We are a regional education authority that equips drone-racing clubs at technical colleges. We need a first-person-view racing quadcopter kit, to which each club adds its own battery, camera and video transmitter.

1. Supply 2,000 craft a year under an open tender. We want a middle-priced product. The spares must stay on sale, in as few kinds as possible.
2. Race class: four open rotors, 330 mm between diagonally opposite motor axes.
3. With propellers on and battery off, the craft fits a storage tray of 450 x 450 x 80 mm.
4. Mass without battery, camera and video transmitter: 400 g at most.
5. Payload: 350 g of battery and camera. Their seat must bear 20 N in hard manoeuvres.
6. Our packs have four lithium cells (14.8 V, 16.8 V charged), 1,500 to 2,200 mAh, up to 35 mm wide, with an XT60 connector. Full throttle must stay within that connector's lasting 60 A.
7. Thrust at 14.8 V is at least 2.5 times the loaded weight. A 1,500 mAh pack lasts a four-minute heat.
8. Each rotor's mount holds 12 N upward without damage.
9. Crashes are routine. A club must be able to renew one wrecked corner by itself, with hand tools and a soldering iron.
10. The craft lands on damp grass. When it is ready to fly, no live part may lie within 10 mm of flat ground.
11. The nose takes a forward-looking board camera with M2 holes 28 x 24 mm apart and a 12 mm lens. A status lamp is included.
12. Clubs may later fit an open-board flight controller, 36 mm square, on the usual 30.5 mm hole square.
13. The motors stop on a disarm command and on loss of radio signal. Pulling the battery connector isolates everything.

# The design

## What the rotors must lift

The pieces come to about 450 g before wiring, which is over target (see the check). I therefore size for 0.82 kg loaded, or 8 N. Each rotor carries 2 N in hover and must reach 2.5 x 8 / 4 = 5 N at 14.8 V. The frame has two more load cases: 12 N upward at each rotor axis, and 20 N on the battery's seat.

## Propeller and winding under a 60 A plug

I take a three-blade propeller 140 mm across. My estimate, still to be tested, is 10 N of lift for 0.12 N m at 21,000 rpm. Both follow the square of speed. The motor is a bought 2205 outrunner wound for 1,400 rpm/V, which gives 6.8 mN m/A.

| Pack | Speed | Torque | Thrust | Current, one motor | Current, craft |
|---|---|---|---|---|---|
| 16.8 V | 19,000 rpm | 0.098 N m | 8.2 N | 14.8 A | 59 A |
| 14.8 V | 17,000 rpm | 0.079 N m | 6.6 N | 12 A | 48 A |

The motor gives 0.083 N m lasting and 0.125 N m peak. There is no gearing. Two 684 ball bearings carry the shaft, and 12 N of axial pull is small for them. Each motor has its own 30 A speed controller.

Two alternatives fail on current:

- **A 2,300 rpm/V winding** gives 4.15 mN m/A. Even at 19,000 rpm it needs 0.098 / 0.00415 = 24 A a motor. At full throttle it would turn faster still, and the pack would have to give more than 94 A.
- **A 152 mm propeller** needs (152/140)^5 = 1.5 times the torque at the same speed. After slowing to about 17,700 rpm it still draws about 19 A, above the motor's 18 A peak.

## A long deck between four replaceable corners

| Choice | Taken | Rejected | Why it loses |
|---|---|---|---|
| Plan | Two long plates, arms at their corners | Arms from a 70 mm round centre | Flight controller, receiver and regulator would stack to 18.5 + 15 + 9 = 42.5 mm, and the arms' lever grows from about 98 to 130 mm |
| Arms | Separate mouldings | Flat arms, 25 x 4 mm, in one piece with the lower plate | Strong enough (12 x 95.5 / 67 = 17 MPa), but one broken arm scraps the plate |
| Power distribution | The lower plate itself | A separate 50 x 50 x 1.6 mm board | Adds 7 g and its own fixings |
| Top plate | 2 mm glass epoxy | 1.5 mm carbon laminate | Carbon saves perhaps 16 g, but it conducts, would screen the aerial that ends beneath it and needs another supplier |

The plates stand 32 mm apart. The receiver on its long edge, with its tape, takes 27.2 mm, which leaves 4.8 mm. The flight controller sits 9.5 mm to the right, partly offsetting the receiver on the left.

The lamp lies on the top plate's nose, ahead of the battery. On the camera plate its 25 mm case would cover the 14 mm lens opening. Its lead drops through a slot behind it and runs about 60 mm to the flight controller. I order it with a 150 mm lead, so that the top plate can be lifted before the plug comes out.

## Arms that serve as posts, legs and ducts

The arm roots hold the plates apart, so there are no separate posts. At 12 N the root moment is about 12 x 98 = 1,180 N mm. The 32 mm between the plates turns this into about 37 N of push in one plate and pull in the other.

The slimmest section lies 41 mm from the rotor axis: two walls about 2 mm thick and 13.9 mm high. Its stress is 12 x 41 / (2 x 2 x 13.9² / 6) = 4 MPa, small beside the 100 MPa or so of damp glass-filled nylon. Crashes, not thrust, will break arms.

Each arm is open above and below. Its speed controller lies in the middle bay, in the propeller's air, between two 2 mm foam cushions that touch only its bare ends. Two feet near the rotor axis give a wide stance and put the lower plate's underside 16.9 mm above ground.

One arm shape fits all four corners, so 8,000 a year come from one mould.

## Pieces

| Piece | Count | Material | Process and what it asks |
|---|---|---|---|
| Power board | 1 | FR4, 1.6 mm, copper on both faces | Etched, drilled, routed; rounded corners |
| Top plate | 1 | FR4, 2 mm | Routed; rounded corners |
| Camera plate | 1 | FR4, 1.6 mm | Routed; reliefs at the tab roots |
| Arm | 4 | PA6-GF30 | Injection moulded; opens along z, 1° draft inside and 3° outside |
| Propeller | 2 of each hand | PC | Injection moulded; blunt blade edges at the parting, bore finished afterwards |

Bought: motors, speed controllers, flight controller, receiver, 5 V regulator, lamp, XT60 plug, M3 screws and brass inserts, nuts, ties and tape. The motors come with both thread hands, so drag tightens every propeller nut.

## Fifty-nine amps on a wet belly

Battery plus and minus each have a copper plane. With 0.14 mm copper, 50 mm wide over 140 mm, one plane has 0.34 milliohm. The front pair's 30 A loses about 0.3 W in it.

All solder pads are on the upper face, 4.5 mm apart for the battery and 6 mm for each controller. The underside stays under its mask, and the joints are lacquered.

Two 14 AWG leads, about 24 mm long, run to the plug. A tie through the board holds them behind their pads, so a tug does not reach the solder. The plug stands against the board's tail edge, which takes the push when a pack is plugged in. It cannot take the pull when the pack comes off, so a hand must then hold the plug by its grips, to spare the tie and the joints. The rear propellers' tips pass 54.5 mm from the craft's middle line: a plug on 100 mm leads could reach them, this one cannot. An 18 AWG pair feeds each controller through the arm root, with the throttle wire and its ground beside it. Three 20 AWG wires go on to the motor. Servo leads join the receiver, regulator and flight controller.

## Building it and renewing a corner

1. Set the inserts in each arm, screw on the motor, fit the speed controller, tie it and solder the motor's leads to it.
2. Solder the battery leads to the plug and sleeve these joints while the leads' other ends are free. Then solder the leads to the bare power board, lacquer the joints and tie the leads down.
3. Peg the arms into the board, screw them on from below, then solder and lacquer the supply pairs.
4. Stick down the electronics, solder and lacquer the regulator's supply pair, and plug in the leads, all but the lamp's.
5. Stand the camera plate in its slot, pass the lamp's lead through the top plate and plug it in, screw on the top plate, and stick the lamp on its nose.
6. Check each motor's direction and the failsafe, then fit the propellers.

To swap a corner, ready built with its motor and controller, a club removes the eight top screws, the lamp's plug and the top plate, then two screws below, two solder joints and the arm's own plug. The other arms stay on the board. A propeller needs only an 8 mm spanner.

## Check against the brief

| Need | Verdict |
|---|---|
| 1. Price, few spares | Not costed; six kinds of made piece. **Missed** on spares: the Naza-M Lite flight controller is out of production and must be replaced |
| 2. 330 mm diagonal | Met: √(249² + 216.5²) = 330 mm |
| 3. Tray | Met: 389 x 357 x 63 mm |
| 4. 400 g | **Missed**: motors 142, arms 84, plates with screws and inserts 111, propellers and nuts 31, electronics and small parts 80 = 448 g, before wiring |
| 5. 20 N on the top plate | Met by calculation: 20 x 126 / 4 = 630 N mm on 50 mm of net width, 19 MPa; tripled at a hole, 57 of FR4's 340 MPa |
| 6. 60 A | 59 A estimated; to be tested, and above 60 A the propeller needs less pitch |
| 6. Packs 35 mm wide | Met: 43 - 2.8 = 40.2 mm between the strap slots |
| 7. Thrust | 4 x 6.6 / 8 = 3.3 times the weight, estimated; to be tested |
| 7. Four-minute heat | To be tested; 80% of 1,500 mAh allows an 18 A mean, and hover takes about 8 A |
| 8. 12 N at each rotor | Arm at 4 MPa; the whole mount to be proof-tested |
| 9. One corner renewed | Not shown: with a ready-built corner as the spare, soldering to the heavy copper planes with a hand iron is to be tried; if it fails, the pads need thermal reliefs |
| 10. Ground clearance | Met with the pack's leads tucked under the strap: 16.9 mm under the board, 19 mm under the plug's pins |
| 11. Camera and lamp | Met: the 2.2 mm holes are 28 x 24 mm apart, and the lamp on the top plate leaves the 14 mm lens opening free |
| 12. Open flight controller | Met: 3.2 mm holes on a 30.5 mm square, 2.5 mm from a 36 mm board to the receiver |
| 13. Stopping | Disarm and failsafe to be tested on each craft; the plug isolates. **Missed** on lost signal: the Naza-M Lite then lands under power, so its replacement must stop the motors |

Trade-offs, and what must still change:

- A carbon top plate would not close the mass gap alone. With wiring the gap is about 820 - 350 - 400 = 70 g: lighter motors, an open flight controller and a caseless receiver must be sought, and thrust and current worked out again. If they fall short, will the buyer take a heavier craft?
- On a freshly charged pack, full throttle exceeds the motor's lasting torque, so it must be brief; how brief is to be worked out. If all four motors reach their 18 A peak together, the plug sees 72 A for a moment; its maker must say whether it bears that.
- There is no fuse; whether the buyer accepts this is still to be asked.
- Whether the packs' leads reach the plug at the tail is to be tried. Slack in them could still reach the rear propellers, so it must be tucked under the strap before arming, and that can be forgotten: a fixed clip must be added. The strap isn't in the model yet, only its slots.
- A crash that cracks the lower plate also takes the power distribution. Crash tests must show that the arm breaks first, or its root must be weakened.

The model that follows doesn't have the lighter parts yet. The mass, the flight controller, the hand soldering, the trial of the packs' leads and the missing clip for them hold up its release.

design.py (build123d, millimetres) builds the pieces and their assembly, and ends with product, the parts list, where each made piece names the folder of its shop programs. Its other words: bodies: what moves as one, the first standing still; joins: how the copies of a body hold; joints: a tree, each at 0 in the pose drawn; cables: drawn only; order: each copy with the way it comes from, and how far; show: about six seconds of the product at work; in_place: wound, tied or threaded where it sits; carries: the load of its use; yearly: how many are made in a year; spec: the ratings, loads, sizes and flows of such a product; drives: what moves each axis; tools: tool points with their payload; balances: it walks, flies, swims or balances. Part 1 of 2:

FILE: design.py
"""Enzo 330 H-frame quadcopter. Nose toward -y, tail toward +y, the craft's left side toward +x."""
from functools import cache
from math import cos, radians, sin, sqrt, tan

from build123d import *


# ---------------------------------------------------------------- layout
WHEELBASE = 330
ROTOR_BEARING = 41  # of each rotor axis from the cross axis
ARM_SWEEP = 22
ROTOR_X = WHEELBASE / 2 * cos(radians(ROTOR_BEARING))
ROTOR_Y = WHEELBASE / 2 * sin(radians(ROTOR_BEARING))
DECK_Z = 18.5  # upper face of the power board
PLATE_GAP = 32
ROOF_Z = DECK_Z + PLATE_GAP
PAD_Z = 26
# side, end, sense of rotation from above (1 anticlockwise), bearing of one blade
ROTORS = {"front left": (1, -1, -1, 106), "front right": (-1, -1, 1, 107), "rear right": (-1, 1, -1, 79), "rear left": (1, 1, 1, 75)}

# ---------------------------------------------------------------- plates
TOP_T = 2
BOARD_T = 1.6
SCREW_HOLE = 3.2
CORNER_R = 1.2
TOP_OUTLINE = [(10, -107.5), (11.5, -106.5), (23.5, -106.5), (24.5, -102), (29.5, -100.5), (29.5, -83.5), (32.5, -82), (40.5, -61.5), (39.5, -58),
               (29.5, -56), (32, -38), (34.5, -31), (34.5, 15), (36.5, 25), (29.5, 35), (29.5, 58), (39, 59.5), (40, 63), (32, 83.5), (29, 85.5),
               (17, 85.5), (12.5, 88.5)]
STRAP_SLOTS = [((21.5, 31), (21.5, 60), 2.8), ((21.5, -27.5), (21.5, -57.5), 2.8)]  # from, to, width
TOP_SIDE_SLOTS = STRAP_SLOTS + [((17.5, -20), (17.5, 13), 3), ((16, 67), (16, 81.5), 2.4), ((20.5, 70.5), (25.5, 70.5), 2.4)]
LAMP_SLOT_Y = -66.5  # the lamp's lead passes here, plug first
TOP_MIDDLE_SLOTS = [((0, -35.5), (0, -4.5), 3.4), ((-5, LAMP_SLOT_Y), (5, LAMP_SLOT_Y), 5.6)]
TIE_SLOT_YS, TIE_SLOT_HALF, TIE_SLOT_W = (20.5, 26.5, 36.5, 42.5), 5.6, 1.8
VENT_FROM, VENT_TO, VENT_W, VENT_PITCH, VENTS = (6.5, -5), (11.5, -0.5), 3, 9.2, 4
TOP_SIDE_HOLES = [(11.3, 25.5, 3), (25.5, 1.5, 3), (20, -96, 3)]  # x, y, diameter
TOP_MIDDLE_HOLES = [(0, 79, 9), (0, -86, 10), (0, -105, 2.5)]
OCTAGON_Y, OCTAGON_R = 61.5, 6.8
CAMERA_Y = -99
TAB_HALF = 15.5
TAB_PLAY, TAB_RELIEF = 0.3, 1.2  # the slots for the camera plate end square, with a relief across each end
TAB_LEAD_IN, NIP = 0.5, 0.05  # each shoulder springs its plate out by NIP, which clamps the camera plate

BOARD_OUTLINE = [(23.5, -107), (24.5, -102), (29.5, -100.5), (29.5, -86.5), (35.5, -86.5), (45.5, -62), (42, -58.5), (29.5, -56), (32, -38), (35, -31),
                 (35, 15), (37, 25), (29.5, 35), (29.5, 57), (42, 58.5), (45.5, 62), (35.5, 86.5), (28.5, 88.5), (27.5, 92), (29, 103), (23, 110),
                 (19, 106), (13, 104)]
BOARD_SIDE_SLOTS = STRAP_SLOTS + [((12.5, y), (18.5, y), 3.2) for y in (89, 95, 101)] + [((7, 94.5), (7, 100.5), 2.8)]
BOARD_WINDOW, WINDOW_FILLET = [(26.5, 76.5), (26, 86), (19, 79.5)], 0.8  # behind each rear arm
STACK_PITCH = 30.5  # standard square of an open flight controller
# solder pads, all on the upper face, so that the belly shows no bare copper
BATTERY_PAD_X, BATTERY_PAD_Y, BATTERY_PAD = 6.25, 79.5, (8, 13)
ESC_PAD_U, ESC_PAD_W, ESC_PAD = -107.5, 5, (4.5, 4)  # along and across each arm
REGULATOR_PAD_X, REGULATOR_PAD_Y, REGULATOR_PAD = 13.5, 84.5, (3, 2.5)
LEAD_TIE_Y, LEAD_TIE_HALF = 97.5, 5.9  # strain relief of the battery leads, round their sleeves and through the inner pair of tail slots

CAMERA_OUTLINE = [(TAB_HALF - TAB_LEAD_IN, -BOARD_T), (TAB_HALF, TAB_LEAD_IN - BOARD_T), (TAB_HALF, -NIP), (23, -NIP), (28, 13), (24, 28), (21, PLATE_GAP + NIP),
                  (TAB_HALF, PLATE_GAP + NIP), (TAB_HALF, PLATE_GAP + TOP_T - TAB_LEAD_IN), (TAB_HALF - TAB_LEAD_IN, PLATE_GAP + TOP_T)]
EAR_X, EAR_Y, EAR_D, EAR_BORE = 30.5, 20.5, 20, 15.5
RELIEF_D = 2.2  # at the roots of the tabs
LENS_HOLE, CAMERA_PITCH, CAMERA_HOLE = 14, (28, 24), 2.2  # board camera

# ---------------------------------------------------------------- arm: u outward from the rotor axis, w across, z from the floor
UPPER_SCREW_U, LOWER_SCREW_U, SCREW_W = -100, -95.5, 8.6
RIB_Z = 27.5  # underside of the cross ribs
PAD_T, PAD_R, TIP_U = 4, 15, 14.7
PAD_UNDER = PAD_Z - PAD_T
SKIRT_H, SKIRT_R = 2.5, 12.8
ROOT_SLANT = [(-104.6, 36), (-99.6, RIB_Z)]
HORN = [(-93.4, ROOF_Z + TOP_T), (-94.5, ROOF_Z + TOP_T), (-94.9, ROOF_Z)]  # on each wall: the top plate drops in between them
ARM_PROFILE = [(-104.6, ROOF_Z), *ROOT_SLANT, (-98, DECK_Z), (-91.5, DECK_Z), (-87, 21), (-50, 20), (-10, 9.5), (-6.5, 0), (-1.5, 0), (4, 18), (7.5, 21),
               (7.5, PAD_Z), (-17, PAD_Z), (-28, 28.5), (-34, 31.5), (-41, 31.5), (-46, 35), (-62, 41), (-68, 39.5), (-72, 40.5), (-90.5, 49), *HORN]
# u, half width and height of the crease at which the flank is widest
FLANK = [(UPPER_SCREW_U, 12.3, RIB_Z), (-91, 12.3, RIB_Z), (-68, 12.3, 38), (-50, 12, 21.5), (-33, 12.1, 17), (-15, 13.2, PAD_UNDER), (0, 14.6, PAD_UNDER), (8, 12, PAD_UNDER)]
# u, half width and height at which the bay between the walls is narrowest
BAY = [(-106, 9.5, RIB_Z), (-32, 9.5, RIB_Z), (-15, 10.4, PAD_UNDER), (9, 11, PAD_UNDER)]
FLANK_DRAFT, DRAFT = 3, 1
SHUT_OFF = 4  # lean of the faces on which the halves of a mould shut
POST_R = 3.6
RIBS = [(-62, 40.5), (-34, 31)]  # u, top
RIB_T, RIB_FILLET = 2.4, 1
INSERT_D, INSERT_L, INSERT_HOLE = 4, 4, 5
UPPER_CORE, LOWER_CORE, CORE_D = 17, 7.5, 3.4
MOTOR_HOLES = [(8, 45), (9.5, 135), (8, 225), (9.5, 315)]  # radius and bearing: the 16 x 19 M3 motor cross
MOTOR_SCREW_HOLE, SHAFT_RELIEF = 3.3, 8
KEY_R, KEY_H, KEY_PLAY, KEY_BEARINGS = 10, 1.2, 0.1, (-90, 0, 90)  # in the three windows of the motor's base that its leads leave free
HEEL_U, HEEL_W, HEEL_SLOPE = -113, 3.4, [(-115, 21), (-98, RIB_Z)]
PEG_US, PEG_HOLE, PEG_PLAY, PEG_L = (LOWER_SCREW_U, HEEL_U), 2.5, 0.1, 1.4  # into the power board
SHELF_U, SHELF_L, SHELF_T, SHELF_HALF = -39.1, 5, 2, 9.7  # under the speed controller's outer end

# ---------------------------------------------------------------- motor, a bought 2205 outrunner: z from the pad
BELL_D = 27.9
LEAD_IN = 0.3
BASE_T, RIM_D = 4.4, 26.8
LUG_H, LUG_W, LUG_R = 1.4, 6.6, 10.5
LEAD_NOTCH = (9, 2.4)  # wide, high
WINDOW_R, SPOKE_W, WINDOW_CORNER = (6.8, 12.3), 6, 1.6
SHOULDER_D, TUBE_D, TUBE_TOP, STEP_D = 12.4, 11, 13, 7.6
BEARING_BORE, BEARING_D, BEARING_W = 4, 9, 4  # 684 ZZ
STACK_Z, STACK_H, STATOR_D, TEETH = 6.8, 5, 22, 12  # the coils clear the base by 1 and the screws' tips by 1.4
YOKE_R, TOOTH_W, SHOE_R, SLOT_OPENING = 6.8, 1.6, 10.2, 1.6
COIL_R, COIL_HALF, END_TURN = (7, 9.9), (1.7, 2.3), 1.4
PHASE_Z, PHASE_PITCH, PHASE_R = 1.2, 1.7, 10.2  # joint of the leads
RING_Z, RING_TOP = 4.8, 13.2
RING_BORE, CAP_BORE = 26.2, 23.8
POLES, AIR_GAP, MAGNET_W, MAGNET_H, GLUE = 14, 0.25, 4, 5.5, 0.025
MAGNET_Z = STACK_Z + (STACK_H - MAGNET_H) / 2
SPIGOT_Z, COMB_H = MAGNET_Z + MAGNET_H, 3  # the cap's teeth between the magnets
CAP_UNDER, CAP_TOP, CAP_BEVEL = 16.4, 18.4, (2, 2.6)
SEAT_Z, SEAT_D = 21.5, 13
SIDE_VENTS, SIDE_VENT, SIDE_VENT_R, SIDE_VENT_Z = 9, (6.6, 3.8, 1.2), 10.2, 15.4  # wide, high, corner
TOP_VENTS, TOP_VENT_R, TOP_VENT_W, TOP_VENT_ARC = 6, 8.4, 2.4, 28
HUB_BORE = 5.5
NECK_D, COLLAR_D, COLLAR_T = 5.4, 7, 1
SHIM_T, CLIP_T, GROOVE_D, GROOVE_W = 0.3, 0.6, 3.2, 0.65  # DIN 6799 3.2
SHAFT_FOOT, PRESS_TOP = -2.2, SEAT_Z - 0.3
THREAD_D, THREAD_PITCH, THREAD_L, THREAD_CHAMFER = 5, 0.8, 10.5, 0.6  # M5 propeller seat
CENTRE_D = 2

# ---------------------------------------------------------------- propeller, 5.5 x 3.3 in: z from its seat
HUB_D, HUB_H, BLADES = 14.5, 8, 3
PROP_BORE, LAND_H, THREAD_CLEAR = 5.02, 4.8, 5.3  # reamed where it centres on the motor's plain 5 h6 shank, drilled clear of the thread above
POCKET_R, POCKET_W, POCKET_ARC, POCKET_H = 4.9, 1.8, 70, 5.5
# radius; leading edge y, z; trailing edge y, z; thickness
BLADE = [(3, 4.8, 5, -3.6, 2.2, 3.8), (8, 7, 5.6, -5.4, 0.8, 2.9), (15, 8.5, 6.3, -6.7, -1.1, 2), (25, 9.7, 6.8, -7.5, -1.4, 1.8), (37, 10.4, 6.7, -6.7, 0.6, 1.6),
         (48, 10.3, 6.5, -4.6, 2.4, 1.5), (57, 9.5, 6.3, -2.9, 3.4, 1.4), (63, 7.9, 5.9, -2, 3.8, 1.3), (67, 5.5, 5.4, -1.6, 4.1, 1.2), (69, 3.3, 4.9, -1.5, 4.2, 1.2),
         (70, 1.4, 4.6, -1.4, 4.2, 1.1)]
CAMBER = 0.025
NUT_FLANGE, NUT_AF, NUT_H = 11.8, 8, 7.1  # DIN 6926 M5
SHAFT_TOP = SEAT_Z + HUB_H + NUT_H + THREAD_CHAMFER  # full thread right through the nut's nylon ring

# ---------------------------------------------------------------- electrics
ESC_U, ESC_L, ESC_W = -51.5, 35, 13
ESC_TOP, ESC_BOARD, ESC_UNDER = 1.5, 1.2, 1
PHASE_JOINT_U, PHASE_JOINT_L, PHASE_JOINT_PITCH = -39, 6, 4.2
CUSHION_T = 2  # foam tape at both bare ends of the board
ESC_Z = RIB_Z - CUSHION_T  # upper face of its board
SHELF_Z = ESC_Z - ESC_BOARD - CUSHION_T
TIE_W, TIE_T, TIE_SKEW, TIE_HEAD = 2.5, 0.9, 25, (4.4, 4.4, 4)
TAPE_T = 1
PIN_PITCH, PIN_D, PIN_L = 2.54, 0.64, 6  # servo connector
PLUG_L, PLUG_W, PLUG_T, SOCKET_DEPTH = 14, 7.6, 2.5, 8
FC_W, FC_L, FC_H, FC_WALL, FC_SEAM, FC_PORTS = 32.5, 45.5, 18.5, 1.2, 17, 9  # Naza-M Lite
FC_X, FC_Z = -9.5, DECK_Z + TAPE_T  # off the middle, against the receiver's weight
BLOCK_W, BLOCK_L, BLOCK_H = 27, 9.5, 13
DAMPER_W, DAMPER_T, WEIGHT_W, WEIGHT_T, SENSOR_W, SENSOR_T = 17, 3.5, 15, 4, 11, 1.5
WEIGHT_Z = FC_WALL + DAMPER_T
MAIN_BOARD_Z = WEIGHT_Z + WEIGHT_T + DAMPER_T
RX_AT = (20.5, -23.5, DECK_Z + TAPE_T)
RX_L, RX_H, RX_T, RX_HEAD_T, RX_HEAD_L, RX_PORTS, RX_PIN_X = 47, 26.2, 11, 15, 11, 7, 9  # FS-iA6B
CASE_WALL = 1
REGULATOR_AT = (0, 58, DECK_Z + TAPE_T)
REGULATOR_W, REGULATOR_L, REGULATOR_H = 24, 28, 9
LAMP_W, LAMP_T, LAMP_FACE, LAMP_WINDOW, LAMP_GLAND = 25, 7, 0.8, 5.5, 4
LAMP_PAD_T = 2.5  # hook and loop
LAMP_AT = (0, -94, ROOF_Z + TOP_T + LAMP_PAD_T)  # on the top plate's nose, ahead of the battery
XT_W, XT_L, XT_T, XT_PITCH, XT_PIN, XT_DEPTH, XT_CUP = 15.5, 16, 8.2, 7.2, 3.5, 8, 4  # XT60
LEAD_D, SLEEVE_D, SLEEVE_L = 3.6, 4.6, 13
XT_AT = (0, BOARD_OUTLINE[-1][1], DECK_Z + SLEEVE_D / 2)  # its back against the power board's tail edge, its sleeves on the deck

UP = (Align.CENTER, Align.CENTER, Align.MIN)
DOWN = (Align.CENTER, Align.CENTER, Align.MAX)


# ---------------------------------------------------------------- helpers
def polar(radius, angle):
    return radius * cos(radians(angle)), radius * sin(radians(angle))


def both_sides(half):
    """A closed outline from its left half."""
    return half + [(-x, y) for x, y in reversed(half)]


def paired_slots(slots):
    return [((s * a[0], a[1]), (s * b[0], b[1]), w) for a, b, w in slots for s in (1, -1)]


def arm_place(side, end):
    return Location((side * ROTOR_X, end * ROTOR_Y, 0), (0, 0, end * (90 - side * (90 - ARM_SWEEP))))


ARMS = [arm_place(side, end) for side, end, *_ in ROTORS.values()]


def point(place, x, y, z):
    return tuple(round(v, 3) for v in (place * Location((x, y, z))).position)


def root_screws(u):
    return [point(arm, u, w, 0)[:2] for arm in ARMS for w in (SCREW_W, -SCREW_W)]


TOP_SLOTS = (paired_slots(TOP_SIDE_SLOTS + [((VENT_FROM[0], VENT_FROM[1] - k * VENT_PITCH), (VENT_TO[0], VENT_TO[1] - k * VENT_PITCH), VENT_W) for k in range(VENTS)])
             + TOP_MIDDLE_SLOTS + [((-TIE_SLOT_HALF, y), (TIE_SLOT_HALF, y), TIE_SLOT_W) for y in TIE_SLOT_YS])
TOP_HOLES = [(s * x, y, d) for x, y, d in TOP_SIDE_HOLES for s in (1, -1)] + TOP_MIDDLE_HOLES + [(x, y, SCREW_HOLE) for x, y in root_screws(UPPER_SCREW_U)]
BOARD_SLOTS = paired_slots(BOARD_SIDE_SLOTS)
PEG_HOLES = [point(arm, u, 0, 0)[:2] for arm in ARMS for u in PEG_US]
BOARD_HOLES = root_screws(LOWER_SCREW_U) + [(a * STACK_PITCH / 2, b * STACK_PITCH / 2) for a in (1, -1) for b in (1, -1)]
BATTERY_PADS = [(s * BATTERY_PAD_X, BATTERY_PAD_Y) for s in (1, -1)]  # plus, minus
REGULATOR_PADS = [(s * REGULATOR_PAD_X, REGULATOR_PAD_Y) for s in (1, -1)]
ESC_PADS = [[point(arm, ESC_PAD_U, s * ESC_PAD_W, 0)[:2] for s in (-1, 1)] for arm in ARMS]


def slot_sketch(start, end, width):
    with BuildSketch(mode=Mode.PRIVATE) as slot:
        SlotCenterPoint(((start[0] + end[0]) / 2, (start[1] + end[1]) / 2), end, width)
    return slot.sketch


def tab_slot_sketch():
    length, width = 2 * TAB_HALF + TAB_PLAY, BOARD_T + TAB_PLAY
    with BuildSketch(mode=Mode.PRIVATE) as slot:
        with Locations((0, CAMERA_Y)):
            Rectangle(length, width)
            with GridLocations(length - TAB_RELIEF, 1, 2, 1):
                SlotCenterToCenter(width, TAB_RELIEF, rotation=90)
    return slot.sketch


def half_section(points):
    """The section of a turned piece, as (radius, z)."""
    with BuildSketch(Plane.XZ, mode=Mode.PRIVATE) as section:
        Polygon(*points, align=None)
    return section.sketch


def arc_slot_sketch(radius, arc, width, count, start=0):
    with BuildSketch(mode=Mode.PRIVATE) as slots:
        for k in range(count):
            with BuildLine(mode=Mode.PRIVATE):
                path = CenterArc((0, 0), radius, start + 360 * k / count - arc / 2, arc)
            SlotArc(path, width)
    return slots.sketch


# ---------------------------------------------------------------- frame
def make_top_plate():
    with BuildPart() as plate:
        with BuildSketch() as outline:
            Polygon(*both_sides(TOP_OUTLINE), align=None)
            fillet(outline.vertices(), CORNER_R)
        extrude(amount=TOP_T)
        with BuildSketch() as openings:
            with Locations((0, OCTAGON_Y)):
                RegularPolygon(OCTAGON_R, 8)
            fillet(openings.vertices(), CORNER_R)
            for slot in TOP_SLOTS:
                add(slot_sketch(*slot))
            add(tab_slot_sketch())
            for x, y, d in TOP_HOLES:
                with Locations((x, y)):
                    Circle(d / 2)
        extrude(amount=TOP_T, mode=Mode.SUBTRACT)
    return plate.part


def make_power_board():
    """The bottom plate is the power distribution board."""
    with BuildPart() as board:
        with BuildSketch() as outline:
            Polygon(*both_sides(BOARD_OUTLINE), align=None)
            fillet(outline.vertices(), CORNER_R)
        extrude(amount=BOARD_T)
        with BuildSketch() as openings:
            Polygon(*BOARD_WINDOW, align=None)
            fillet(openings.vertices(), WINDOW_FILLET)
            mirror(about=Plane.YZ)
            for slot in BOARD_SLOTS:
                add(slot_sketch(*slot))
            add(tab_slot_sketch())
            with Locations(*BOARD_HOLES):
                Circle(SCREW_HOLE / 2)
            with Locations(*PEG_HOLES):
                Circle(PEG_HOLE / 2)
        extrude(amount=BOARD_T, mode=Mode.SUBTRACT)
    return board.part


def make_camera_plate():
    """Glass laminate like the power board; it stands across the nose on a tab in each plate, with a ring ear at each side."""
    with BuildPart() as plate:
        with BuildSketch() as outline:
            Polygon(*both_sides(CAMERA_OUTLINE), align=None)
            with Locations((EAR_X, EAR_Y), (-EAR_X, EAR_Y)):
                Circle(EAR_D / 2)
            fillet(outline.vertices().filter_by(lambda v: 0 < v.Y < PLATE_GAP), CORNER_R)
            with Locations(*[(s * (TAB_HALF + RELIEF_D / 2), y) for s in (1, -1) for y in (-NIP, PLATE_GAP + NIP)]):
                Circle(RELIEF_D / 2, mode=Mode.SUBTRACT)
        extrude(amount=BOARD_T)
        with BuildSketch():
            with Locations((EAR_X, EAR_Y), (-EAR_X, EAR_Y)):
                Circle(EAR_BORE / 2)
            with Locations((0, PLATE_GAP / 2)):
                Circle(LENS_HOLE / 2)
                with GridLocations(*CAMERA_PITCH, 2, 2):
                    Circle(CAMERA_HOLE / 2)
        extrude(amount=BOARD_T, mode=Mode.SUBTRACT)
    return plate.part


def creased_section(u, half, crease, draft):
    """A section across the arm that leans in (out, if the draft is negative) above and below its crease."""
    low, high, lean = -1, ROOF_Z + TOP_T + 1, tan(radians(draft))
    with BuildSketch(Plane.YZ.offset(u), mode=Mode.PRIVATE) as section:
        Polygon(*both_sides([(half - lean * (crease - low), low), (half, crease), (half - lean * (high - crease), high)]), align=None)
    return section.sketch


def over_shelf():
    """The room above the shelf: its sides have the walls' draft, and the mould's halves shut on its ends."""
    with BuildPart(mode=Mode.PRIVATE) as room:
        for rise in (0, RIBS[0][1] - SHELF_Z):
            with BuildSketch(Plane.XY.offset(SHELF_Z + rise)):
                with Locations((SHELF_U, 0)):
                    Rectangle(SHELF_L + 2 * rise * tan(radians(SHUT_OFF)), 2 * (SHELF_HALF + rise * tan(radians(DRAFT))))
        loft(ruled=True)
    return room.part


def motor_key_sketch():
    with BuildSketch(mode=Mode.PRIVATE) as key:
        add(base_window_sketch())
        offset(amount=-KEY_PLAY)
        Circle(KEY_R, mode=Mode.INTERSECT)
    return key.sketch


def make_arm():
    lean = tan(radians(DRAFT))
    post_foot = POST_R + lean * (ROOF_Z - RIB_Z)
    with BuildPart() as arm:
        # two faceted walls and the posts of the upper screws
        loft([creased_section(*row, FLANK_DRAFT) for row in FLANK], ruled=True)
        loft([creased_section(*row, -DRAFT) for row in BAY], ruled=True, mode=Mode.SUBTRACT)
        with Locations((UPPER_SCREW_U, SCREW_W, RIB_Z), (UPPER_SCREW_U, -SCREW_W, RIB_Z)):
            Cone(post_foot, POST_R, ROOF_Z - RIB_Z, align=UP)
        # cross ribs, rounded into the walls
        for u, top in RIBS:
            with BuildSketch(Plane.XY.offset(RIB_Z)):
                with Locations((u, 0)):
                    Rectangle(RIB_T + 2 * RIB_FILLET, 2 * (BAY[0][1] + 1.5))
                    with GridLocations(RIB_T + 4 * RIB_FILLET, 1, 2, 1):
                        RectangleRounded(4 * RIB_FILLET, 2 * (BAY[0][1] + 0.1), RIB_FILLET, mode=Mode.SUBTRACT)
            extrude(amount=top - RIB_Z, taper=DRAFT)
        with BuildSketch(Plane.XZ):  # the side outline with its feet
            Polygon(*ARM_PROFILE, align=None)
        extrude(amount=PAD_R + 1, both=True, mode=Mode.INTERSECT)
        # bosses of the lower screws and the web between them
        with Locations((LOWER_SCREW_U, SCREW_W, DECK_Z), (LOWER_SCREW_U, -SCREW_W, DECK_Z)):
            Cone(POST_R, POST_R + lean * (RIB_Z - DECK_Z), RIB_Z - DECK_Z, align=UP)
        with BuildSketch(Plane.XY.offset(RIB_Z)):
            with Locations((LOWER_SCREW_U, 0)):
                Rectangle(RIB_T, 2 * SCREW_W)
        extrude(amount=DECK_Z - RIB_Z, taper=DRAFT)
        # the heel lies between the two solder pads; its pegs place the arm on the power board
        with BuildPart() as heel:
            with BuildSketch(Plane.XY.offset(RIB_Z)):
                add(slot_sketch((LOWER_SCREW_U, 0), (HEEL_U, 0), HEEL_W))
            extrude(amount=RIB_Z - DECK_Z, dir=(0, 0, -1), taper=DRAFT)
            with BuildSketch(Plane.XZ):
                Polygon(*HEEL_SLOPE, (HEEL_SLOPE[0][0], RIB_Z), align=None)
            extrude(amount=HEEL_W, both=True, mode=Mode.SUBTRACT)
            with Locations(*[(u, 0, DECK_Z) for u in PEG_US]):
                Cylinder((PEG_HOLE - PEG_PLAY) / 2, PEG_L, align=DOWN)
            chamfer(heel.edges().group_by(Axis.Z)[0], LEAD_IN)
        # shelf for the speed controller
        with Locations((SHELF_U, 0, SHELF_Z)):
            Box(SHELF_L, 2 * SHELF_HALF, SHELF_T, align=DOWN)
        add(over_shelf(), mode=Mode.SUBTRACT)
        # motor pad with a skirt round the screw heads
        revolve(half_section([(SHAFT_RELIEF / 2, PAD_UNDER), (SKIRT_R, PAD_UNDER), (SKIRT_R + 0.2, PAD_UNDER - SKIRT_H), (PAD_R - 0.6, PAD_UNDER - SKIRT_H),
                              (PAD_R, PAD_UNDER), (PAD_R - lean * PAD_T, PAD_Z), (SHAFT_RELIEF / 2 + 0.1, PAD_Z)]), Axis.Z)
        with BuildSketch(Plane.XZ):  # the flat at the tip, where the gate is cut off
            Polygon((TIP_U - lean * SKIRT_H, PAD_UNDER - SKIRT_H), (TIP_U, PAD_UNDER), (TIP_U - lean * PAD_T, PAD_Z), (PAD_R + 1, PAD_Z), (PAD_R + 1, PAD_UNDER - SKIRT_H), align=None)
        extrude(amount=PAD_R, both=True, mode=Mode.SUBTRACT)
        with Locations(*[(*polar(*hole), PAD_UNDER) for hole in MOTOR_HOLES]):
            Cone(MOTOR_SCREW_HOLE / 2, MOTOR_SCREW_HOLE / 2 + lean * PAD_T, PAD_T, align=UP, mode=Mode.SUBTRACT)
        # keys that centre the motor and let it sit only with its leads inward
        with BuildSketch(Plane.XY.offset(PAD_Z)):
            with Locations(*[Rot(0, 0, bearing) for bearing in KEY_BEARINGS]):
                add(motor_key_sketch())
        extrude(amount=KEY_H)
        chamfer(arm.edges().filter_by_position(Axis.Z, PAD_Z + KEY_H - 0.01, PAD_Z + KEY_H + 0.01).filter_by_position(Axis.X, -KEY_R, PAD_R), LEAD_IN)
        # insert holes, cored on beyond the screws' tips
        for u, z, turn, depth in ((UPPER_SCREW_U, ROOF_Z, 180, UPPER_CORE), (LOWER_SCREW_U, DECK_Z, 0, LOWER_CORE)):
            with Locations(*[Location((u, w, z), (turn, 0, 0)) for w in (SCREW_W, -SCREW_W)]):
                Cylinder(INSERT_D / 2, INSERT_HOLE, align=UP, mode=Mode.SUBTRACT)
                Cone(INSERT_D / 2 + LEAD_IN, INSERT_D / 2, LEAD_IN, align=UP, mode=Mode.SUBTRACT)
                Cone(CORE_D / 2, CORE_D / 2 - lean * depth * 0.6, depth, align=UP, mode=Mode.SUBTRACT)
    return arm.part


# ---------------------------------------------------------------- motor
def base_window_sketch():
    """The cooling window on +x, between two spokes."""
    with BuildSketch(mode=Mode.PRIVATE) as window:
        Circle(WINDOW_R[1])
        Circle(WINDOW_R[0], mode=Mode.SUBTRACT)
        with Locations((SPOKE_W / sqrt(2), 0)):
            Rectangle(BELL_D, BELL_D, rotation=-45, align=Align.MIN, mode=Mode.INTERSECT)
        fillet(window.vertices(), WINDOW_CORNER)
    return window.sketch


def make_motor_base():
    seat, step, tube, c = BEARING_D / 2, STEP_D / 2, TUBE_D / 2, LEAD_IN
    with BuildPart() as base:
        revolve(half_section([(seat + c, 0), (LUG_R, 0), (LUG_R, LUG_H), (RIM_D / 2, LUG_H), (RIM_D / 2, BASE_T), (SHOULDER_D / 2, BASE_T), (SHOULDER_D / 2, STACK_Z),
                              (tube, STACK_Z), (tube, TUBE_TOP - c), (tube - c, TUBE_TOP), (seat + c, TUBE_TOP), (seat, TUBE_TOP - c), (seat, TUBE_TOP - BEARING_W),
                              (step, TUBE_TOP - BEARING_W), (step, BEARING_W), (seat, BEARING_W), (seat, c)]), Axis.Z)
        # four lugs stand proud of the rim and hold it off the pad: air passes under it
        with BuildSketch():
            with PolarLocations(SHOULDER_D / 2 + c, 4, 45):
                Rectangle(BELL_D, LUG_W, align=(Align.MIN, Align.CENTER))
            Circle(BELL_D / 2, mode=Mode.INTERSECT)
        extrude(amount=BASE_T)
        with BuildSketch():
            with PolarLocations(0, 4):
                add(base_window_sketch())
        extrude(amount=BASE_T, mode=Mode.SUBTRACT)
        with Locations((-LUG_R, 0)):
            Box(BELL_D, *LEAD_NOTCH, align=(Align.MAX, Align.CENTER, Align.MIN), mode=Mode.SUBTRACT)
        with Locations(*[polar(*hole) for hole in MOTOR_HOLES]):
            Cylinder(3 / 2, BASE_T, align=UP, mode=Mode.SUBTRACT)  # M3
    return base.part


def make_bell_cap():
    spigot, skirt, comb, c = RING_BORE / 2, CAP_BORE / 2, SPIGOT_Z - COMB_H, LEAD_IN
    with BuildPart() as cap:
        revolve(half_section([(skirt, comb), (spigot - c, comb), (spigot, comb + c), (spigot, RING_TOP), (BELL_D / 2, RING_TOP),
                              (BELL_D / 2, CAP_TOP - CAP_BEVEL[1]), (BELL_D / 2 - CAP_BEVEL[0], CAP_TOP), (SEAT_D / 2, CAP_TOP), (SEAT_D / 2, SEAT_Z),
                              (HUB_BORE / 2, SEAT_Z), (HUB_BORE / 2, CAP_UNDER + c), (HUB_BORE / 2 + c, CAP_UNDER), (skirt, CAP_UNDER)]), Axis.Z)
        # a slot for each magnet: the teeth between them set the pitch of the poles
        with BuildSketch(Plane.XY.offset(comb)):
            with PolarLocations(skirt + 0.5, POLES):
                Rectangle(3, MAGNET_W + 2 * GLUE)
        extrude(amount=COMB_H, mode=Mode.SUBTRACT)
        # cooling windows through the skirt and its bevel, and slots through the roof
        with BuildSketch(*[Plane.YZ.rotated((0, 0, 360 * k / SIDE_VENTS)).offset(SIDE_VENT_R) for k in range(SIDE_VENTS)]):
            with Locations((0, SIDE_VENT_Z)):
                RectangleRounded(*SIDE_VENT)
        extrude(amount=BELL_D / 2, mode=Mode.SUBTRACT)
        extrude(arc_slot_sketch(TOP_VENT_R, TOP_VENT_ARC, TOP_VENT_W, TOP_VENTS), amount=CAP_TOP, dir=(0, 0, 1), mode=Mode.SUBTRACT)
    return cap.part


def make_flux_ring():
    with BuildPart() as ring:
        revolve(half_section([(RING_BORE / 2, RING_Z + LEAD_IN), (RING_BORE / 2 + LEAD_IN, RING_Z), (BELL_D / 2, RING_Z), (BELL_D / 2, RING_TOP),
                              (RING_BORE / 2 + LEAD_IN, RING_TOP), (RING_BORE / 2, RING_TOP - LEAD_IN)]), Axis.Z)
    return ring.part


def make_shaft():
    """The collar takes the pull of the propeller nut; the neck stands on the upper bearing's inner ring."""
    journal, seat, thread, c = BEARING_BORE / 2, HUB_BORE / 2, THREAD_D / 2, LEAD_IN
    with BuildPart() as shaft:
        revolve(half_section([(0, SHAFT_FOOT), (journal - c, SHAFT_FOOT), (journal, SHAFT_FOOT + c), (journal, -SHIM_T - GROOVE_W), (GROOVE_D / 2, -SHIM_T - GROOVE_W),
                              (GROOVE_D / 2, -SHIM_T), (journal, -SHIM_T), (journal, TUBE_TOP), (NECK_D / 2, TUBE_TOP), (NECK_D / 2, CAP_UNDER - COLLAR_T),
                              (COLLAR_D / 2, CAP_UNDER - COLLAR_T), (COLLAR_D / 2, CAP_UNDER), (seat, CAP_UNDER), (seat, PRESS_TOP - 2 * c), (thread, PRESS_TOP),
                              (thread, SHAFT_TOP - THREAD_CHAMFER), (thread - THREAD_CHAMFER, SHAFT_TOP), (CENTRE_D / 2, SHAFT_TOP),
                              (0, SHAFT_TOP - CENTRE_D / 2 / tan(radians(30)))]), Axis.Z)
    return shaft.part


def make_stator_core():
    with BuildPart() as core:
        with BuildSketch(Plane.XY.offset(STACK_Z)):
            Circle(STATOR_D / 2)
            Circle(SHOE_R, mode=Mode.SUBTRACT)
            with PolarLocations(SHOE_R, TEETH, 180 / TEETH):
                Rectangle(3, SLOT_OPENING, mode=Mode.SUBTRACT)
            with PolarLocations((YOKE_R + SHOE_R) / 2, TEETH):
                Rectangle(SHOE_R - YOKE_R + 0.6, TOOTH_W)
            Circle(YOKE_R)
            Circle(TUBE_D / 2 + GLUE, mode=Mode.SUBTRACT)
        extrude(amount=STACK_H)
    return core.part


def make_windings():
    """Twelve coils, the ring of their links, and the joint of the three leads."""
    with BuildPart() as coil:
        for r, half in zip(COIL_R, COIL_HALF):
            with BuildSketch(Plane.YZ.offset(r)):
                with Locations((0, STACK_Z + STACK_H / 2)):
                    RectangleRounded(2 * half, STACK_H + 2 * END_TURN, END_TURN)
        loft()
        with Locations((0, 0, STACK_Z)):
            Box(STATOR_D, TOOTH_W, STACK_H, align=UP, mode=Mode.SUBTRACT)
    with BuildPart() as windings:
        with PolarLocations(0, TEETH):
            add(coil.part)
        low = STACK_Z - END_TURN
        revolve(half_section([(8.5, low + 0.1), (9.7, low + 0.1), (9.7, low + 0.9), (8.5, low + 0.9)]), Axis.Z)
        with Locations((1.1 - PHASE_R, 0, 0.3)):
            Box(2.2, 3 * PHASE_PITCH + 0.3, low + 0.2, align=UP)
    return windings.part


def make_magnet():
    """North and south face inward by turns."""
    with BuildPart() as magnet:
        with BuildSketch(Plane.XY.offset(MAGNET_Z)):
            Circle(RING_BORE / 2 - GLUE)
            Circle(STATOR_D / 2 + AIR_GAP, mode=Mode.SUBTRACT)
            Rectangle(BELL_D, MAGNET_W, align=(Align.MIN, Align.CENTER), mode=Mode.INTERSECT)
        extrude(amount=MAGNET_H)
    return magnet.part


def plain_ring(bore, outside, length, edge=0):
    with BuildPart() as ring:
        Cylinder(outside / 2, length, align=UP)
        if edge:
            chamfer(ring.edges().filter_by(GeomType.CIRCLE), edge)
        Cylinder(bore / 2, length, align=UP, mode=Mode.SUBTRACT)
    return ring.part


def make_inner_ring():
    return plain_ring(BEARING_BORE, 5.6, BEARING_W)


def make_outer_ring():
    return plain_ring(5.9, BEARING_D, BEARING_W, LEAD_IN)


def make_shim():
    return plain_ring(BEARING_BORE + 0.05, 5.5, SHIM_T)


def make_clip():
    with BuildPart() as clip:
        with BuildSketch():
            Circle(7 / 2)
            Circle(GROOVE_D / 2, mode=Mode.SUBTRACT)
            Rectangle(7, 2.7, align=(Align.MIN, Align.CENTER), mode=Mode.SUBTRACT)
        extrude(amount=CLIP_T)
    return clip.part


# ---------------------------------------------------------------- propeller
def camber_line(row, s):
    """y and z of a blade section's middle line; s runs from 0 at the trailing edge to 1 at the leading edge."""
    _, lead_y, lead_z, trail_y, trail_z, _ = row
    return trail_y + s * (lead_y - trail_y), trail_z + s * (lead_z - trail_z) + 4 * CAMBER * (lead_y - trail_y) * s * (1 - s)


def blade_section(row):
    """An airfoil that is fuller toward its leading edge and blunt at both edges, where the mould parts."""
    angles = [radians(angle) for angle in range(0, 181, 20)]
    places = [(1 - cos(angle)) / 2 for angle in angles]
    sides = []
    for face in (1, -1):
        half = face * row[5] / 2
        points = [(row[0], y, z + half * sqrt(1 - (2 * s - 1) ** 4) * (0.85 + 0.25 * s)) for s in places for y, z in [camber_line(row, s)]]
        sides.append(Edge.make_spline(points, [(0, 0.3 * abs(half), 1.2 * half), (0, -0.3 * abs(half), -1.5 * half)], parameters=angles, scale=False))
    return Face(Wire(sides))


@cache
def make_propeller_ccw():
    """Turns anticlockwise, seen from above."""
    waist = HUB_D / 2 - HUB_H / 2 * tan(radians(2 * DRAFT))
    land, clear = PROP_BORE / 2, THREAD_CLEAR / 2
    with BuildPart() as blade:
        loft([blade_section(row) for row in BLADE])
    with BuildPart() as prop:
        revolve(half_section([(0, 0), (waist, 0), (HUB_D / 2, HUB_H / 2), (waist, HUB_H), (0, HUB_H)]), Axis.Z)
        with PolarLocations(0, BLADES):
            add(blade.part)
        revolve(half_section([(0, 0), (land + LEAD_IN, 0), (land, LEAD_IN), (land, LAND_H - (clear - land) / tan(radians(59))), (clear, LAND_H), (clear, HUB_H), (0, HUB_H)]), Axis.Z, mode=Mode.SUBTRACT)
        extrude(arc_slot_sketch(POCKET_R, POCKET_ARC, POCKET_W, BLADES, 180 / BLADES), amount=POCKET_H, dir=(0, 0, 1), taper=DRAFT, mode=Mode.SUBTRACT)
    return prop.part


def make_propeller_cw():
    anticlockwise = make_propeller_ccw()
    with BuildPart() as prop:
        mirror(anticlockwise, Plane.XZ)
    return prop.part


def make_prop_nut():
    with BuildPart() as nut:
        with BuildSketch():
            RegularPolygon(NUT_AF / 2, 6, major_radius=False)
        extrude(amount=5.2)
        revolve(half_section([(0, 0), (5, 0), (5, 4.6), (NUT_AF / 2, 5.2), (0, 5.2)]), Axis.Z, mode=Mode.INTERSECT)
        revolve(half_section([(0, 0), (NUT_FLANGE / 2, 0), (NUT_FLANGE / 2, 1), (3.8, 1.9), (3.8, NUT_H - 0.6), (3.2, NUT_H), (0, NUT_H)]), Axis.Z)
        Cylinder(THREAD_D / 2, NUT_H, align=UP, mode=Mode.SUBTRACT)
    return nut.part


# ---------------------------------------------------------------- screws
def button_screw(length):
    """ISO 7380 M3."""
    with BuildPart() as screw:
        with BuildSketch(Plane.XZ):
            with BuildLine():
                Polyline((1.15, 1.65), (0, 1.65), (0, -length), (1.15, -length), (1.5, 0.35 - length), (1.5, 0), (2.85, 0), (2.85, 0.25))
                RadiusArc((1.15, 1.65), (2.85, 0.25), 3)
            make_face()
        revolve(axis=Axis.Z)
        with BuildSketch(Plane.XY.offset(1.65)):
            RegularPolygon(1, 6, major_radius=False)
        extrude(amount=-1.1, mode=Mode.SUBTRACT)
    return screw.part


def make_frame_screw():
    return button_screw(6)


def make_motor_screw():
    return button_screw(8)


def make_insert():
    with BuildPart() as insert:
        Cylinder(INSERT_D / 2, INSERT_L, align=DOWN)
        Cylinder(3 / 2, INSERT_L, align=DOWN, mode=Mode.SUBTRACT)
    return insert.part


# ---------------------------------------------------------------- speed controller: origin in the middle of its board's upper face
def make_esc_board():
    """Both ends are bare, for the cushions and the tie."""
    with BuildPart() as board:
        Box(ESC_L, ESC_W, ESC_BOARD, align=DOWN)
        with Locations((-2.5, 0, -ESC_BOARD)):  # processor
            Box(5, 5, ESC_UNDER, align=DOWN)
        with Locations((4.5, 0, -ESC_BOARD)):  # gate driver
            Box(6, ESC_W - 2, ESC_UNDER, align=DOWN)
    return board.part


def make_esc_capacitors():
    with BuildPart() as bank:
        with Locations((-2.5, 0)):
            Box(8, ESC_W - 1, 0.2, align=UP)
            with GridLocations(2.8, 4.2, 3, 3):
                Box(2, 3.4, ESC_TOP, align=UP)
    return bank.part


def make_esc_heat_plate():
    """Ribbed; the six power transistors lie under it."""
    with BuildPart() as plate:
        with Locations((6.25, 0)):
            Box(8, ESC_W - 0.4, ESC_TOP, align=UP)
        with Locations((6.25, 0, ESC_TOP)):
            with GridLocations(2, 1, 3, 1):
                Box(0.5, ESC_W, 0.4, align=DOWN, mode=Mode.SUBTRACT)
        with Locations((PHASE_JOINT_U - ESC_U, 0)):  # the three phase joints
            with GridLocations(1, PHASE_JOINT_PITCH, 1, 3):
                Box(PHASE_JOINT_L, 2.8, ESC_TOP, align=UP)
    return plate.part


def make_esc_cushion():
    return tape(SHELF_L, ESC_W - 1, CUSHION_T)


def make_cable_tie():
    """Crosses the inner rib at a slant and draws the speed controller's bare inner end up against its cushion."""
    low, high, width = ESC_Z - ESC_BOARD, RIBS[0][1], ESC_W + 0.6
    with BuildPart() as tie:
        with BuildSketch(Plane.YZ):
            with Locations((0, (low + high) / 2)):
                RectangleRounded(width + 2 * TIE_T, high - low + 2 * TIE_T, TIE_T + 0.3)
                RectangleRounded(width, high - low, 0.3, mode=Mode.SUBTRACT)
        extrude(amount=width, both=True)
        Box(TIE_W, 3 * width, 2 * high, rotation=(0, 0, TIE_SKEW), align=UP, mode=Mode.INTERSECT)
        with Locations((3.8, -width / 2, high - 1)):
            Box(*TIE_HEAD)
    return tie.part


def make_lead_tie():
    """Passes through the power board and holds both battery leads down on it, behind their solder joints."""
    with BuildPart() as tie:
        for grow, mode in ((TIE_T, Mode.ADD), (0, Mode.SUBTRACT)):
            with BuildSketch(Plane.XZ) as loop:
                with Locations((0, (SLEEVE_D - BOARD_T) / 2)):
                    Rectangle(2 * (LEAD_TIE_HALF + grow), SLEEVE_D + BOARD_T + 2 * grow)
                fillet(loop.vertices().group_by(Axis.Y)[-1], SLEEVE_D / 2 + grow)
            extrude(amount=TIE_W / 2, both=True, mode=mode)
        with Locations((-LEAD_TIE_HALF, 0, 0.2)):
            Box(*TIE_HEAD, align=(Align.MAX, Align.CENTER, Align.MIN))
    return tie.part


def make_lead_sleeve():
    """Heat-shrink sleeve round the three motor leads."""
    with BuildPart() as sleeve:
        with BuildSketch(Plane.YZ):
            SlotCenterToCenter(2 * PHASE_PITCH, 2.3)
            SlotCenterToCenter(2 * PHASE_PITCH, 1.7, mode=Mode.SUBTRACT)
        extrude(amount=-9)
    return sleeve.part


# ---------------------------------------------------------------- flight controller: origin in the middle of its underside
def tape(width, length, thickness=TAPE_T):
    with BuildPart() as pad:
        with BuildSketch():
            RectangleRounded(width, length, 2)
        extrude(amount=thickness)
    return pad.part


def make_controller_tape():
    return tape(25, 40)


def make_regulator_tape():
    return tape(20, 20)


def make_lamp_pad():
    return tape(20, 20, LAMP_PAD_T)


def make_receiver_tape():
    return tape(10, 40)


def controller_shell(keep):
    with BuildPart() as shell:
        with BuildSketch():
            RectangleRounded(FC_W, FC_L, 2.5)
        extrude(amount=FC_H)
        chamfer(shell.faces().sort_by(Axis.Z)[-1].edges(), 0.8)
        with Locations((0, 0, FC_H / 2)):
            Box(FC_W - 2 * FC_WALL, FC_L - 2 * FC_WALL, FC_H - 2 * FC_WALL, mode=Mode.SUBTRACT)
            Box(BLOCK_W, FC_L, BLOCK_H, mode=Mode.SUBTRACT)
        split(bisect_by=Plane.XY.offset(FC_SEAM), keep=keep)
    return shell.part


def make_controller_case():
    return controller_shell(Keep.BOTTOM)


def make_controller_lid():
    return controller_shell(Keep.TOP)


def pin_block(ports, width, height):
    """A socket of three-pin ports side by side along x, open toward +y; the origin is the middle of its floor."""
    with BuildPart() as block:
        with BuildSketch(Plane.XZ):
            Rectangle(width, height)
        extrude(amount=BLOCK_L - SOCKET_DEPTH)
        with BuildSketch(Plane.XZ):
            Rectangle(width, height)
            Rectangle(ports * PIN_PITCH + 0.3, PLUG_W + 0.3, mode=Mode.SUBTRACT)
        extrude(amount=-SOCKET_DEPTH)
        with BuildSketch(Plane.XZ):
            with GridLocations(PIN_PITCH, PIN_PITCH, ports, 3):
                Circle(PIN_D / 2)
        extrude(amount=-PIN_L)
    return block.part


def make_controller_pins():
    return pin_block(FC_PORTS, BLOCK_W, BLOCK_H)


def make_controller_board():
    with BuildPart() as board:
        with Locations((0, 0, MAIN_BOARD_Z)):
            Box(BLOCK_W, FC_L - 2 * BLOCK_L, 1, align=UP)
        with Locations((-3, 0, MAIN_BOARD_Z + 1)):
            Box(12, 12, 1.4, align=UP)  # processor
        with Locations((9, 6, MAIN_BOARD_Z + 1)):
            Box(3, 5, 1, align=UP)  # barometer
    return board.part


def make_sensor_damper():
    with BuildPart() as damper:
        with BuildSketch():
            Rectangle(DAMPER_W, DAMPER_W)
            Rectangle(SENSOR_W - 1, SENSOR_W - 1, mode=Mode.SUBTRACT)
        extrude(amount=DAMPER_T)
    return damper.part


def make_sensor_weight():
    with BuildPart() as weight:
        Box(WEIGHT_W, WEIGHT_W, WEIGHT_T, align=UP)
        with Locations((0, 0, WEIGHT_T)):
            Box(SENSOR_W, SENSOR_W, SENSOR_T + 1, align=DOWN, mode=Mode.SUBTRACT)
            Box(WEIGHT_W / 2, 4, SENSOR_T + 1, align=(Align.MIN, Align.CENTER, Align.MAX), mode=Mode.SUBTRACT)
    return weight.part


def make_sensor_board():
    """Gyro and accelerometer, with the flexible cable that rises to the main board."""
    floor, top = WEIGHT_T - SENSOR_T - 1, WEIGHT_T + DAMPER_T
    with BuildPart() as board:
        with Locations((0, 0, floor)):
            Box(SENSOR_W, SENSOR_W, 0.8, align=UP)
            with GridLocations(5, 1, 2, 1):
                Box(4, 4, SENSOR_T + 0.3, align=UP)
        with BuildSketch(Plane.XZ):
            Polygon((5, floor + 0.3), (11, floor + 0.3), (11, top), (10.7, top), (10.7, floor + 0.6), (5, floor + 0.6), align=None)
        extrude(amount=1.5, both=True)
    return board.part

def make_servo_plug():
    """Three sockets along z; the wires leave at +y. The chamfered edges key it."""
    with BuildPart() as plug:
        with BuildSketch(Plane.XZ) as section:
            Rectangle(PLUG_T, PLUG_W)
            chamfer(section.vertices().group_by(Axis.X)[-1], 0.5)
        extrude(amount=-PLUG_L)
        with BuildSketch(Plane.XZ):
            with GridLocations(1, PIN_PITCH, 1, 3):
                Circle(PIN_D / 2 - 0.01)
        extrude(amount=-PIN_L - 1, mode=Mode.SUBTRACT)
    return plug.part


# ---------------------------------------------------------------- receiver: origin at its inner lower front corner
def receiver_shell(keep):
    neck = RX_L - RX_HEAD_L
    with BuildPart() as shell:
        with BuildSketch() as plan:
            Polygon((0, 0), (RX_T, 0), (RX_T, neck - 2.5), (RX_HEAD_T, neck), (RX_HEAD_T, RX_L), (0, RX_L), align=None)
            fillet(plan.vertices(), 0.8)
        extrude(amount=RX_H)
        with Locations((CASE_WALL, CASE_WALL, CASE_WALL)):
            Box(RX_T - 2 * CASE_WALL, RX_L - BLOCK_L - CASE_WALL, RX_H - 2 * CASE_WALL, align=Align.MIN, mode=Mode.SUBTRACT)
        with Locations((RX_PIN_X, RX_L - BLOCK_L / 2, RX_H / 2)):
            Box(PLUG_W + 2.4, BLOCK_L, RX_PORTS * PIN_PITCH + 2.4, mode=Mode.SUBTRACT)
        with Locations((RX_T, (neck - 2.5) / 2, RX_H / 2)):  # recess for the label
            Box(0.5, neck - 7, RX_H - 5, mode=Mode.SUBTRACT)
        split(bisect_by=Plane.YZ.offset(RX_PIN_X - 4), keep=keep)
    return shell.part


def make_receiver_case():
    return receiver_shell(Keep.BOTTOM)


def make_receiver_cover():
    return receiver_shell(Keep.TOP)


def make_receiver_pins():
    return pin_block(RX_PORTS, RX_PORTS * PIN_PITCH + 2.4, PLUG_W + 2.4)


def make_receiver_board():
    with BuildPart() as board:
        with Locations((RX_PIN_X - 4, CASE_WALL, CASE_WALL)):
            Box(1, RX_L - BLOCK_L - CASE_WALL, RX_H - 2 * CASE_WALL, align=Align.MIN)
        with Locations((RX_PIN_X - 2, 12, RX_H / 2)):
            Box(2, 16, 18)  # screened radio
        with Locations((RX_PIN_X - 2.5, 30, RX_H / 2)):
            Box(1, 7, 7)  # processor
    return board.part


# ---------------------------------------------------------------- regulator and lamp
def small_case(width, length, height):
    """An open tray with a ledge for its board."""
    with BuildPart() as case:
        with BuildSketch():
            RectangleRounded(width, length, 2)
        extrude(amount=height)
        with Locations((0, 0, CASE_WALL)):
            Box(width - 4 * CASE_WALL, length - 4 * CASE_WALL, height, align=UP, mode=Mode.SUBTRACT)
        with Locations((0, 0, 2 * CASE_WALL)):
            Box(width - 2 * CASE_WALL, length - 2 * CASE_WALL, height, align=UP, mode=Mode.SUBTRACT)
    return case.part


def make_regulator_case():
    return small_case(REGULATOR_W, REGULATOR_L, REGULATOR_H - CASE_WALL)


def make_regulator_lid():
    with BuildPart() as lid:
        with BuildSketch(Plane.XY.offset(REGULATOR_H - CASE_WALL)):
            RectangleRounded(REGULATOR_W, REGULATOR_L, 2)
        extrude(amount=CASE_WALL)
    return lid.part


def make_regulator_board():
    with BuildPart() as board:
        with Locations((0, 0, 2 * CASE_WALL)):
            Box(REGULATOR_W - 2 * CASE_WALL, REGULATOR_L - 2 * CASE_WALL, 1, align=UP)
            with Locations((4, -5)):
                Box(8, 8, 5, align=UP)  # choke
            with Locations((-5, -5), (-5, 5)):
                Cylinder(3, 5.5, align=UP)  # capacitors
            with Locations((4, 5)):
                Box(4, 5, 2.5, align=UP)  # converter
    return board.part


def make_lamp_case():
    """Its back on z = 0, the lead's gland on +x, the set-up port on +y."""
    with BuildPart() as case:
        add(small_case(LAMP_W, LAMP_W, LAMP_T - LAMP_FACE))
        with Locations(Location((LAMP_W / 2, 0, LAMP_T / 2), (0, 90, 0))):
            Cone(3, 2.4, LAMP_GLAND, align=UP)
        with Locations((0, LAMP_W / 2, 2 * CASE_WALL + 1)):
            Box(7.6, 3 * CASE_WALL, 2.8, align=UP, mode=Mode.SUBTRACT)
    return case.part


def make_lamp_face():
    with BuildPart() as face:
        with BuildSketch(Plane.XY.offset(LAMP_T - LAMP_FACE)):
            RectangleRounded(LAMP_W, LAMP_W, 2)
            Rectangle(LAMP_WINDOW, LAMP_WINDOW, mode=Mode.SUBTRACT)
        extrude(amount=LAMP_FACE)
    return face.part


def make_lamp_board():
    with BuildPart() as board:
        with Locations((0, 0, 2 * CASE_WALL)):
            Box(LAMP_W - 2 * CASE_WALL, LAMP_W - 2 * CASE_WALL, 1, align=UP)
    return board.part


def make_lamp_port():
    with BuildPart() as port:  # micro USB
        with Locations((0, LAMP_W / 2 - 2.5, 2 * CASE_WALL + 1 + 1.4)):
            Box(7.6, 5, 2.8)
            with Locations((0, 0.5, 0)):
                Box(6.9, 4, 1.9, mode=Mode.SUBTRACT)
    return port.part


def make_lamp_lens():
    with BuildPart() as lens:
        with Locations((0, 0, 2 * CASE_WALL + 1)):
            Box(LAMP_WINDOW, LAMP_WINDOW, LAMP_T - 2 * CASE_WALL - 1, align=UP)
    return lens.part


# ---------------------------------------------------------------- battery plug: its back on y = 0, its mouth toward +y
def xt60_outline(inset):
    w, t, c = XT_W / 2 - inset, XT_T / 2 - inset, 2.6 - inset * 0.6
    with BuildSketch(Plane.XZ, mode=Mode.PRIVATE) as outline:
        Polygon((w, -t), (w, t), (c - w, t), (-w, t - c), (-w, c - t), (c - w, -t), align=None)
        fillet(outline.vertices(), 0.4)
    return outline.sketch


def make_plug_housing():
    with BuildPart() as housing:
        extrude(xt60_outline(0), amount=XT_L, dir=(0, 1, 0))
        extrude(Pos(0, XT_L, 0) * xt60_outline(0.8), amount=XT_DEPTH, dir=(0, -1, 0), mode=Mode.SUBTRACT)
        with Locations((1, 3.8, XT_T / 2), (1, 3.8, -XT_T / 2)):  # finger grips
            Box(10, 5.5, 1, mode=Mode.SUBTRACT)
        with Locations((1, 3.8, XT_T / 2 - 0.4), (1, 3.8, 0.4 - XT_T / 2)):
            with GridLocations(1, 1.3, 1, 3):
                Box(8, 0.6, 0.5)
        with BuildSketch(Plane.XZ):
            with GridLocations(XT_PITCH, 1, 2, 1):
                Circle(XT_PIN / 2)
        extrude(amount=-XT_L, mode=Mode.SUBTRACT)
    return housing.part


def make_plug_pin():
    with BuildPart() as pin:
        with BuildSketch(Plane.XZ.offset(XT_CUP)):
            Circle(XT_PIN / 2)
        extrude(amount=-(XT_CUP + XT_L - 1))
        fillet(pin.edges().sort_by(Axis.Y)[-1], 1)
    return pin.part


def make_plug_sleeve():
    with BuildPart() as sleeve:
        with BuildSketch(Plane.XZ):
            Circle(SLEEVE_D / 2)
        extrude(amount=SLEEVE_L)
        with BuildSketch(Plane.XZ.offset(XT_CUP)):
            Circle(LEAD_D / 2 + 0.05)
        extrude(amount=SLEEVE_L, mode=Mode.SUBTRACT)
        with BuildSketch(Plane.XZ):
            Circle(XT_PIN / 2)
        extrude(amount=XT_CUP, mode=Mode.SUBTRACT)
    return sleeve.part


# ---------------------------------------------------------------- places
MOTORS = [arm * Pos(0, 0, PAD_Z) for arm in ARMS]
SPINS = [Location((side * ROTOR_X, end * ROTOR_Y, PAD_Z), (0, 0, blade)) for side, end, _, blade in ROTORS.values()]
CCW = [spin for spin, rotor in zip(SPINS, ROTORS.values()) if rotor[2] > 0]
CW = [spin for spin, rotor in zip(SPINS, ROTORS.values()) if rotor[2] < 0]
BEARING_ZS = (0, TUBE_TOP - BEARING_W)
ESCS = [arm * Pos(ESC_U, 0, ESC_Z) for arm in ARMS]
FLIP = Rot(180, 0, 0)
FC = Pos(FC_X, 0, FC_Z)
FC_REAR = FC * Pos(0, FC_L / 2 - SOCKET_DEPTH, FC_H / 2)
FC_FRONT = FC * Rot(0, 0, 180) * Pos(0, FC_L / 2 - SOCKET_DEPTH, FC_H / 2)
RX = Pos(*RX_AT)
RX_REAR = RX * Pos(RX_PIN_X, RX_L - SOCKET_DEPTH, RX_H / 2) * Rot(0, 90, 0)
REGULATOR = Pos(*REGULATOR_AT)
LAMP = Location(LAMP_AT, (0, 0, 90))  # its gland toward the tail
XT = Pos(*XT_AT)
CHANNELS = 5  # roll, pitch, throttle, yaw and flight mode
FRONT_PORTS, REAR_PORTS = ({name: row * Pos((FC_PORTS // 2 - k) * PIN_PITCH, 0, 0) for k, name in enumerate(names.split())}
                           for row, names in ((FC_FRONT, "M1 M2 M3 M4 M5 M6 F1 F2 LED"), (FC_REAR, "A E T R U X1 X2 X3 EXP")))
MOTOR_PORTS = {"front right": "M1", "front left": "M2", "rear left": "M3", "rear right": "M4"}  # the controller's order for four rotors in an X
MOTOR_PLUGS = [FRONT_PORTS[MOTOR_PORTS[name]] for name in ROTORS]
LAMP_PLUG = FRONT_PORTS["LED"]
INPUT_PLUGS = list(REAR_PORTS.values())[:CHANNELS]
DATA_PLUG, SUPPLY_PLUG = REAR_PORTS["EXP"], REAR_PORTS["X3"]
RX_PLUGS = [RX_REAR * Pos((3 - k) * PIN_PITCH, 0, 0) for k in range(CHANNELS)]

if __name__ == "__main__":
    arm, insert, frame_screw, motor_screw = make_arm(), make_insert(), make_frame_screw(), make_motor_screw()
    base, core, windings, inner, outer = make_motor_base(), make_stator_core(), make_windings(), make_inner_ring(), make_outer_ring()
    cap, ring, magnet, shaft, shim, clip = make_bell_cap(), make_flux_ring(), make_magnet(), make_shaft(), make_shim(), make_clip()
    prop_ccw, prop_cw, nut = make_propeller_ccw(), make_propeller_cw(), make_prop_nut()
    esc_board, esc_capacitors, esc_plate = make_esc_board(), make_esc_capacitors(), make_esc_heat_plate()
    tie, lead_sleeve, plug, pins, damper = make_cable_tie(), make_lead_sleeve(), make_servo_plug(), make_controller_pins(), make_sensor_damper()
    plug_pin, plug_sleeve, cushion = make_plug_pin(), make_plug_sleeve(), make_esc_cushion()
    assembly = Compound(children=[
        Pos(0, 0, DECK_Z - BOARD_T) * make_power_board(),  # Power board-1
        Pos(0, 0, ROOF_Z) * make_top_plate(),  # Top plate-1
        Location((0, CAMERA_Y + BOARD_T / 2, DECK_Z), (90, 0, 0)) * make_camera_plate(),  # Camera plate-1
        *[place * arm for place in ARMS],  # Arm
        *[Pos(x, y, ROOF_Z) * insert for x, y in root_screws(UPPER_SCREW_U)],  # Insert
        *[Pos(x, y, DECK_Z) * FLIP * insert for x, y in root_screws(LOWER_SCREW_U)],  # Insert
        *[Pos(x, y, ROOF_Z + TOP_T) * frame_screw for x, y in root_screws(UPPER_SCREW_U)],  # Frame screw
        *[Pos(x, y, DECK_Z - BOARD_T) * FLIP * frame_screw for x, y in root_screws(LOWER_SCREW_U)],  # Frame screw
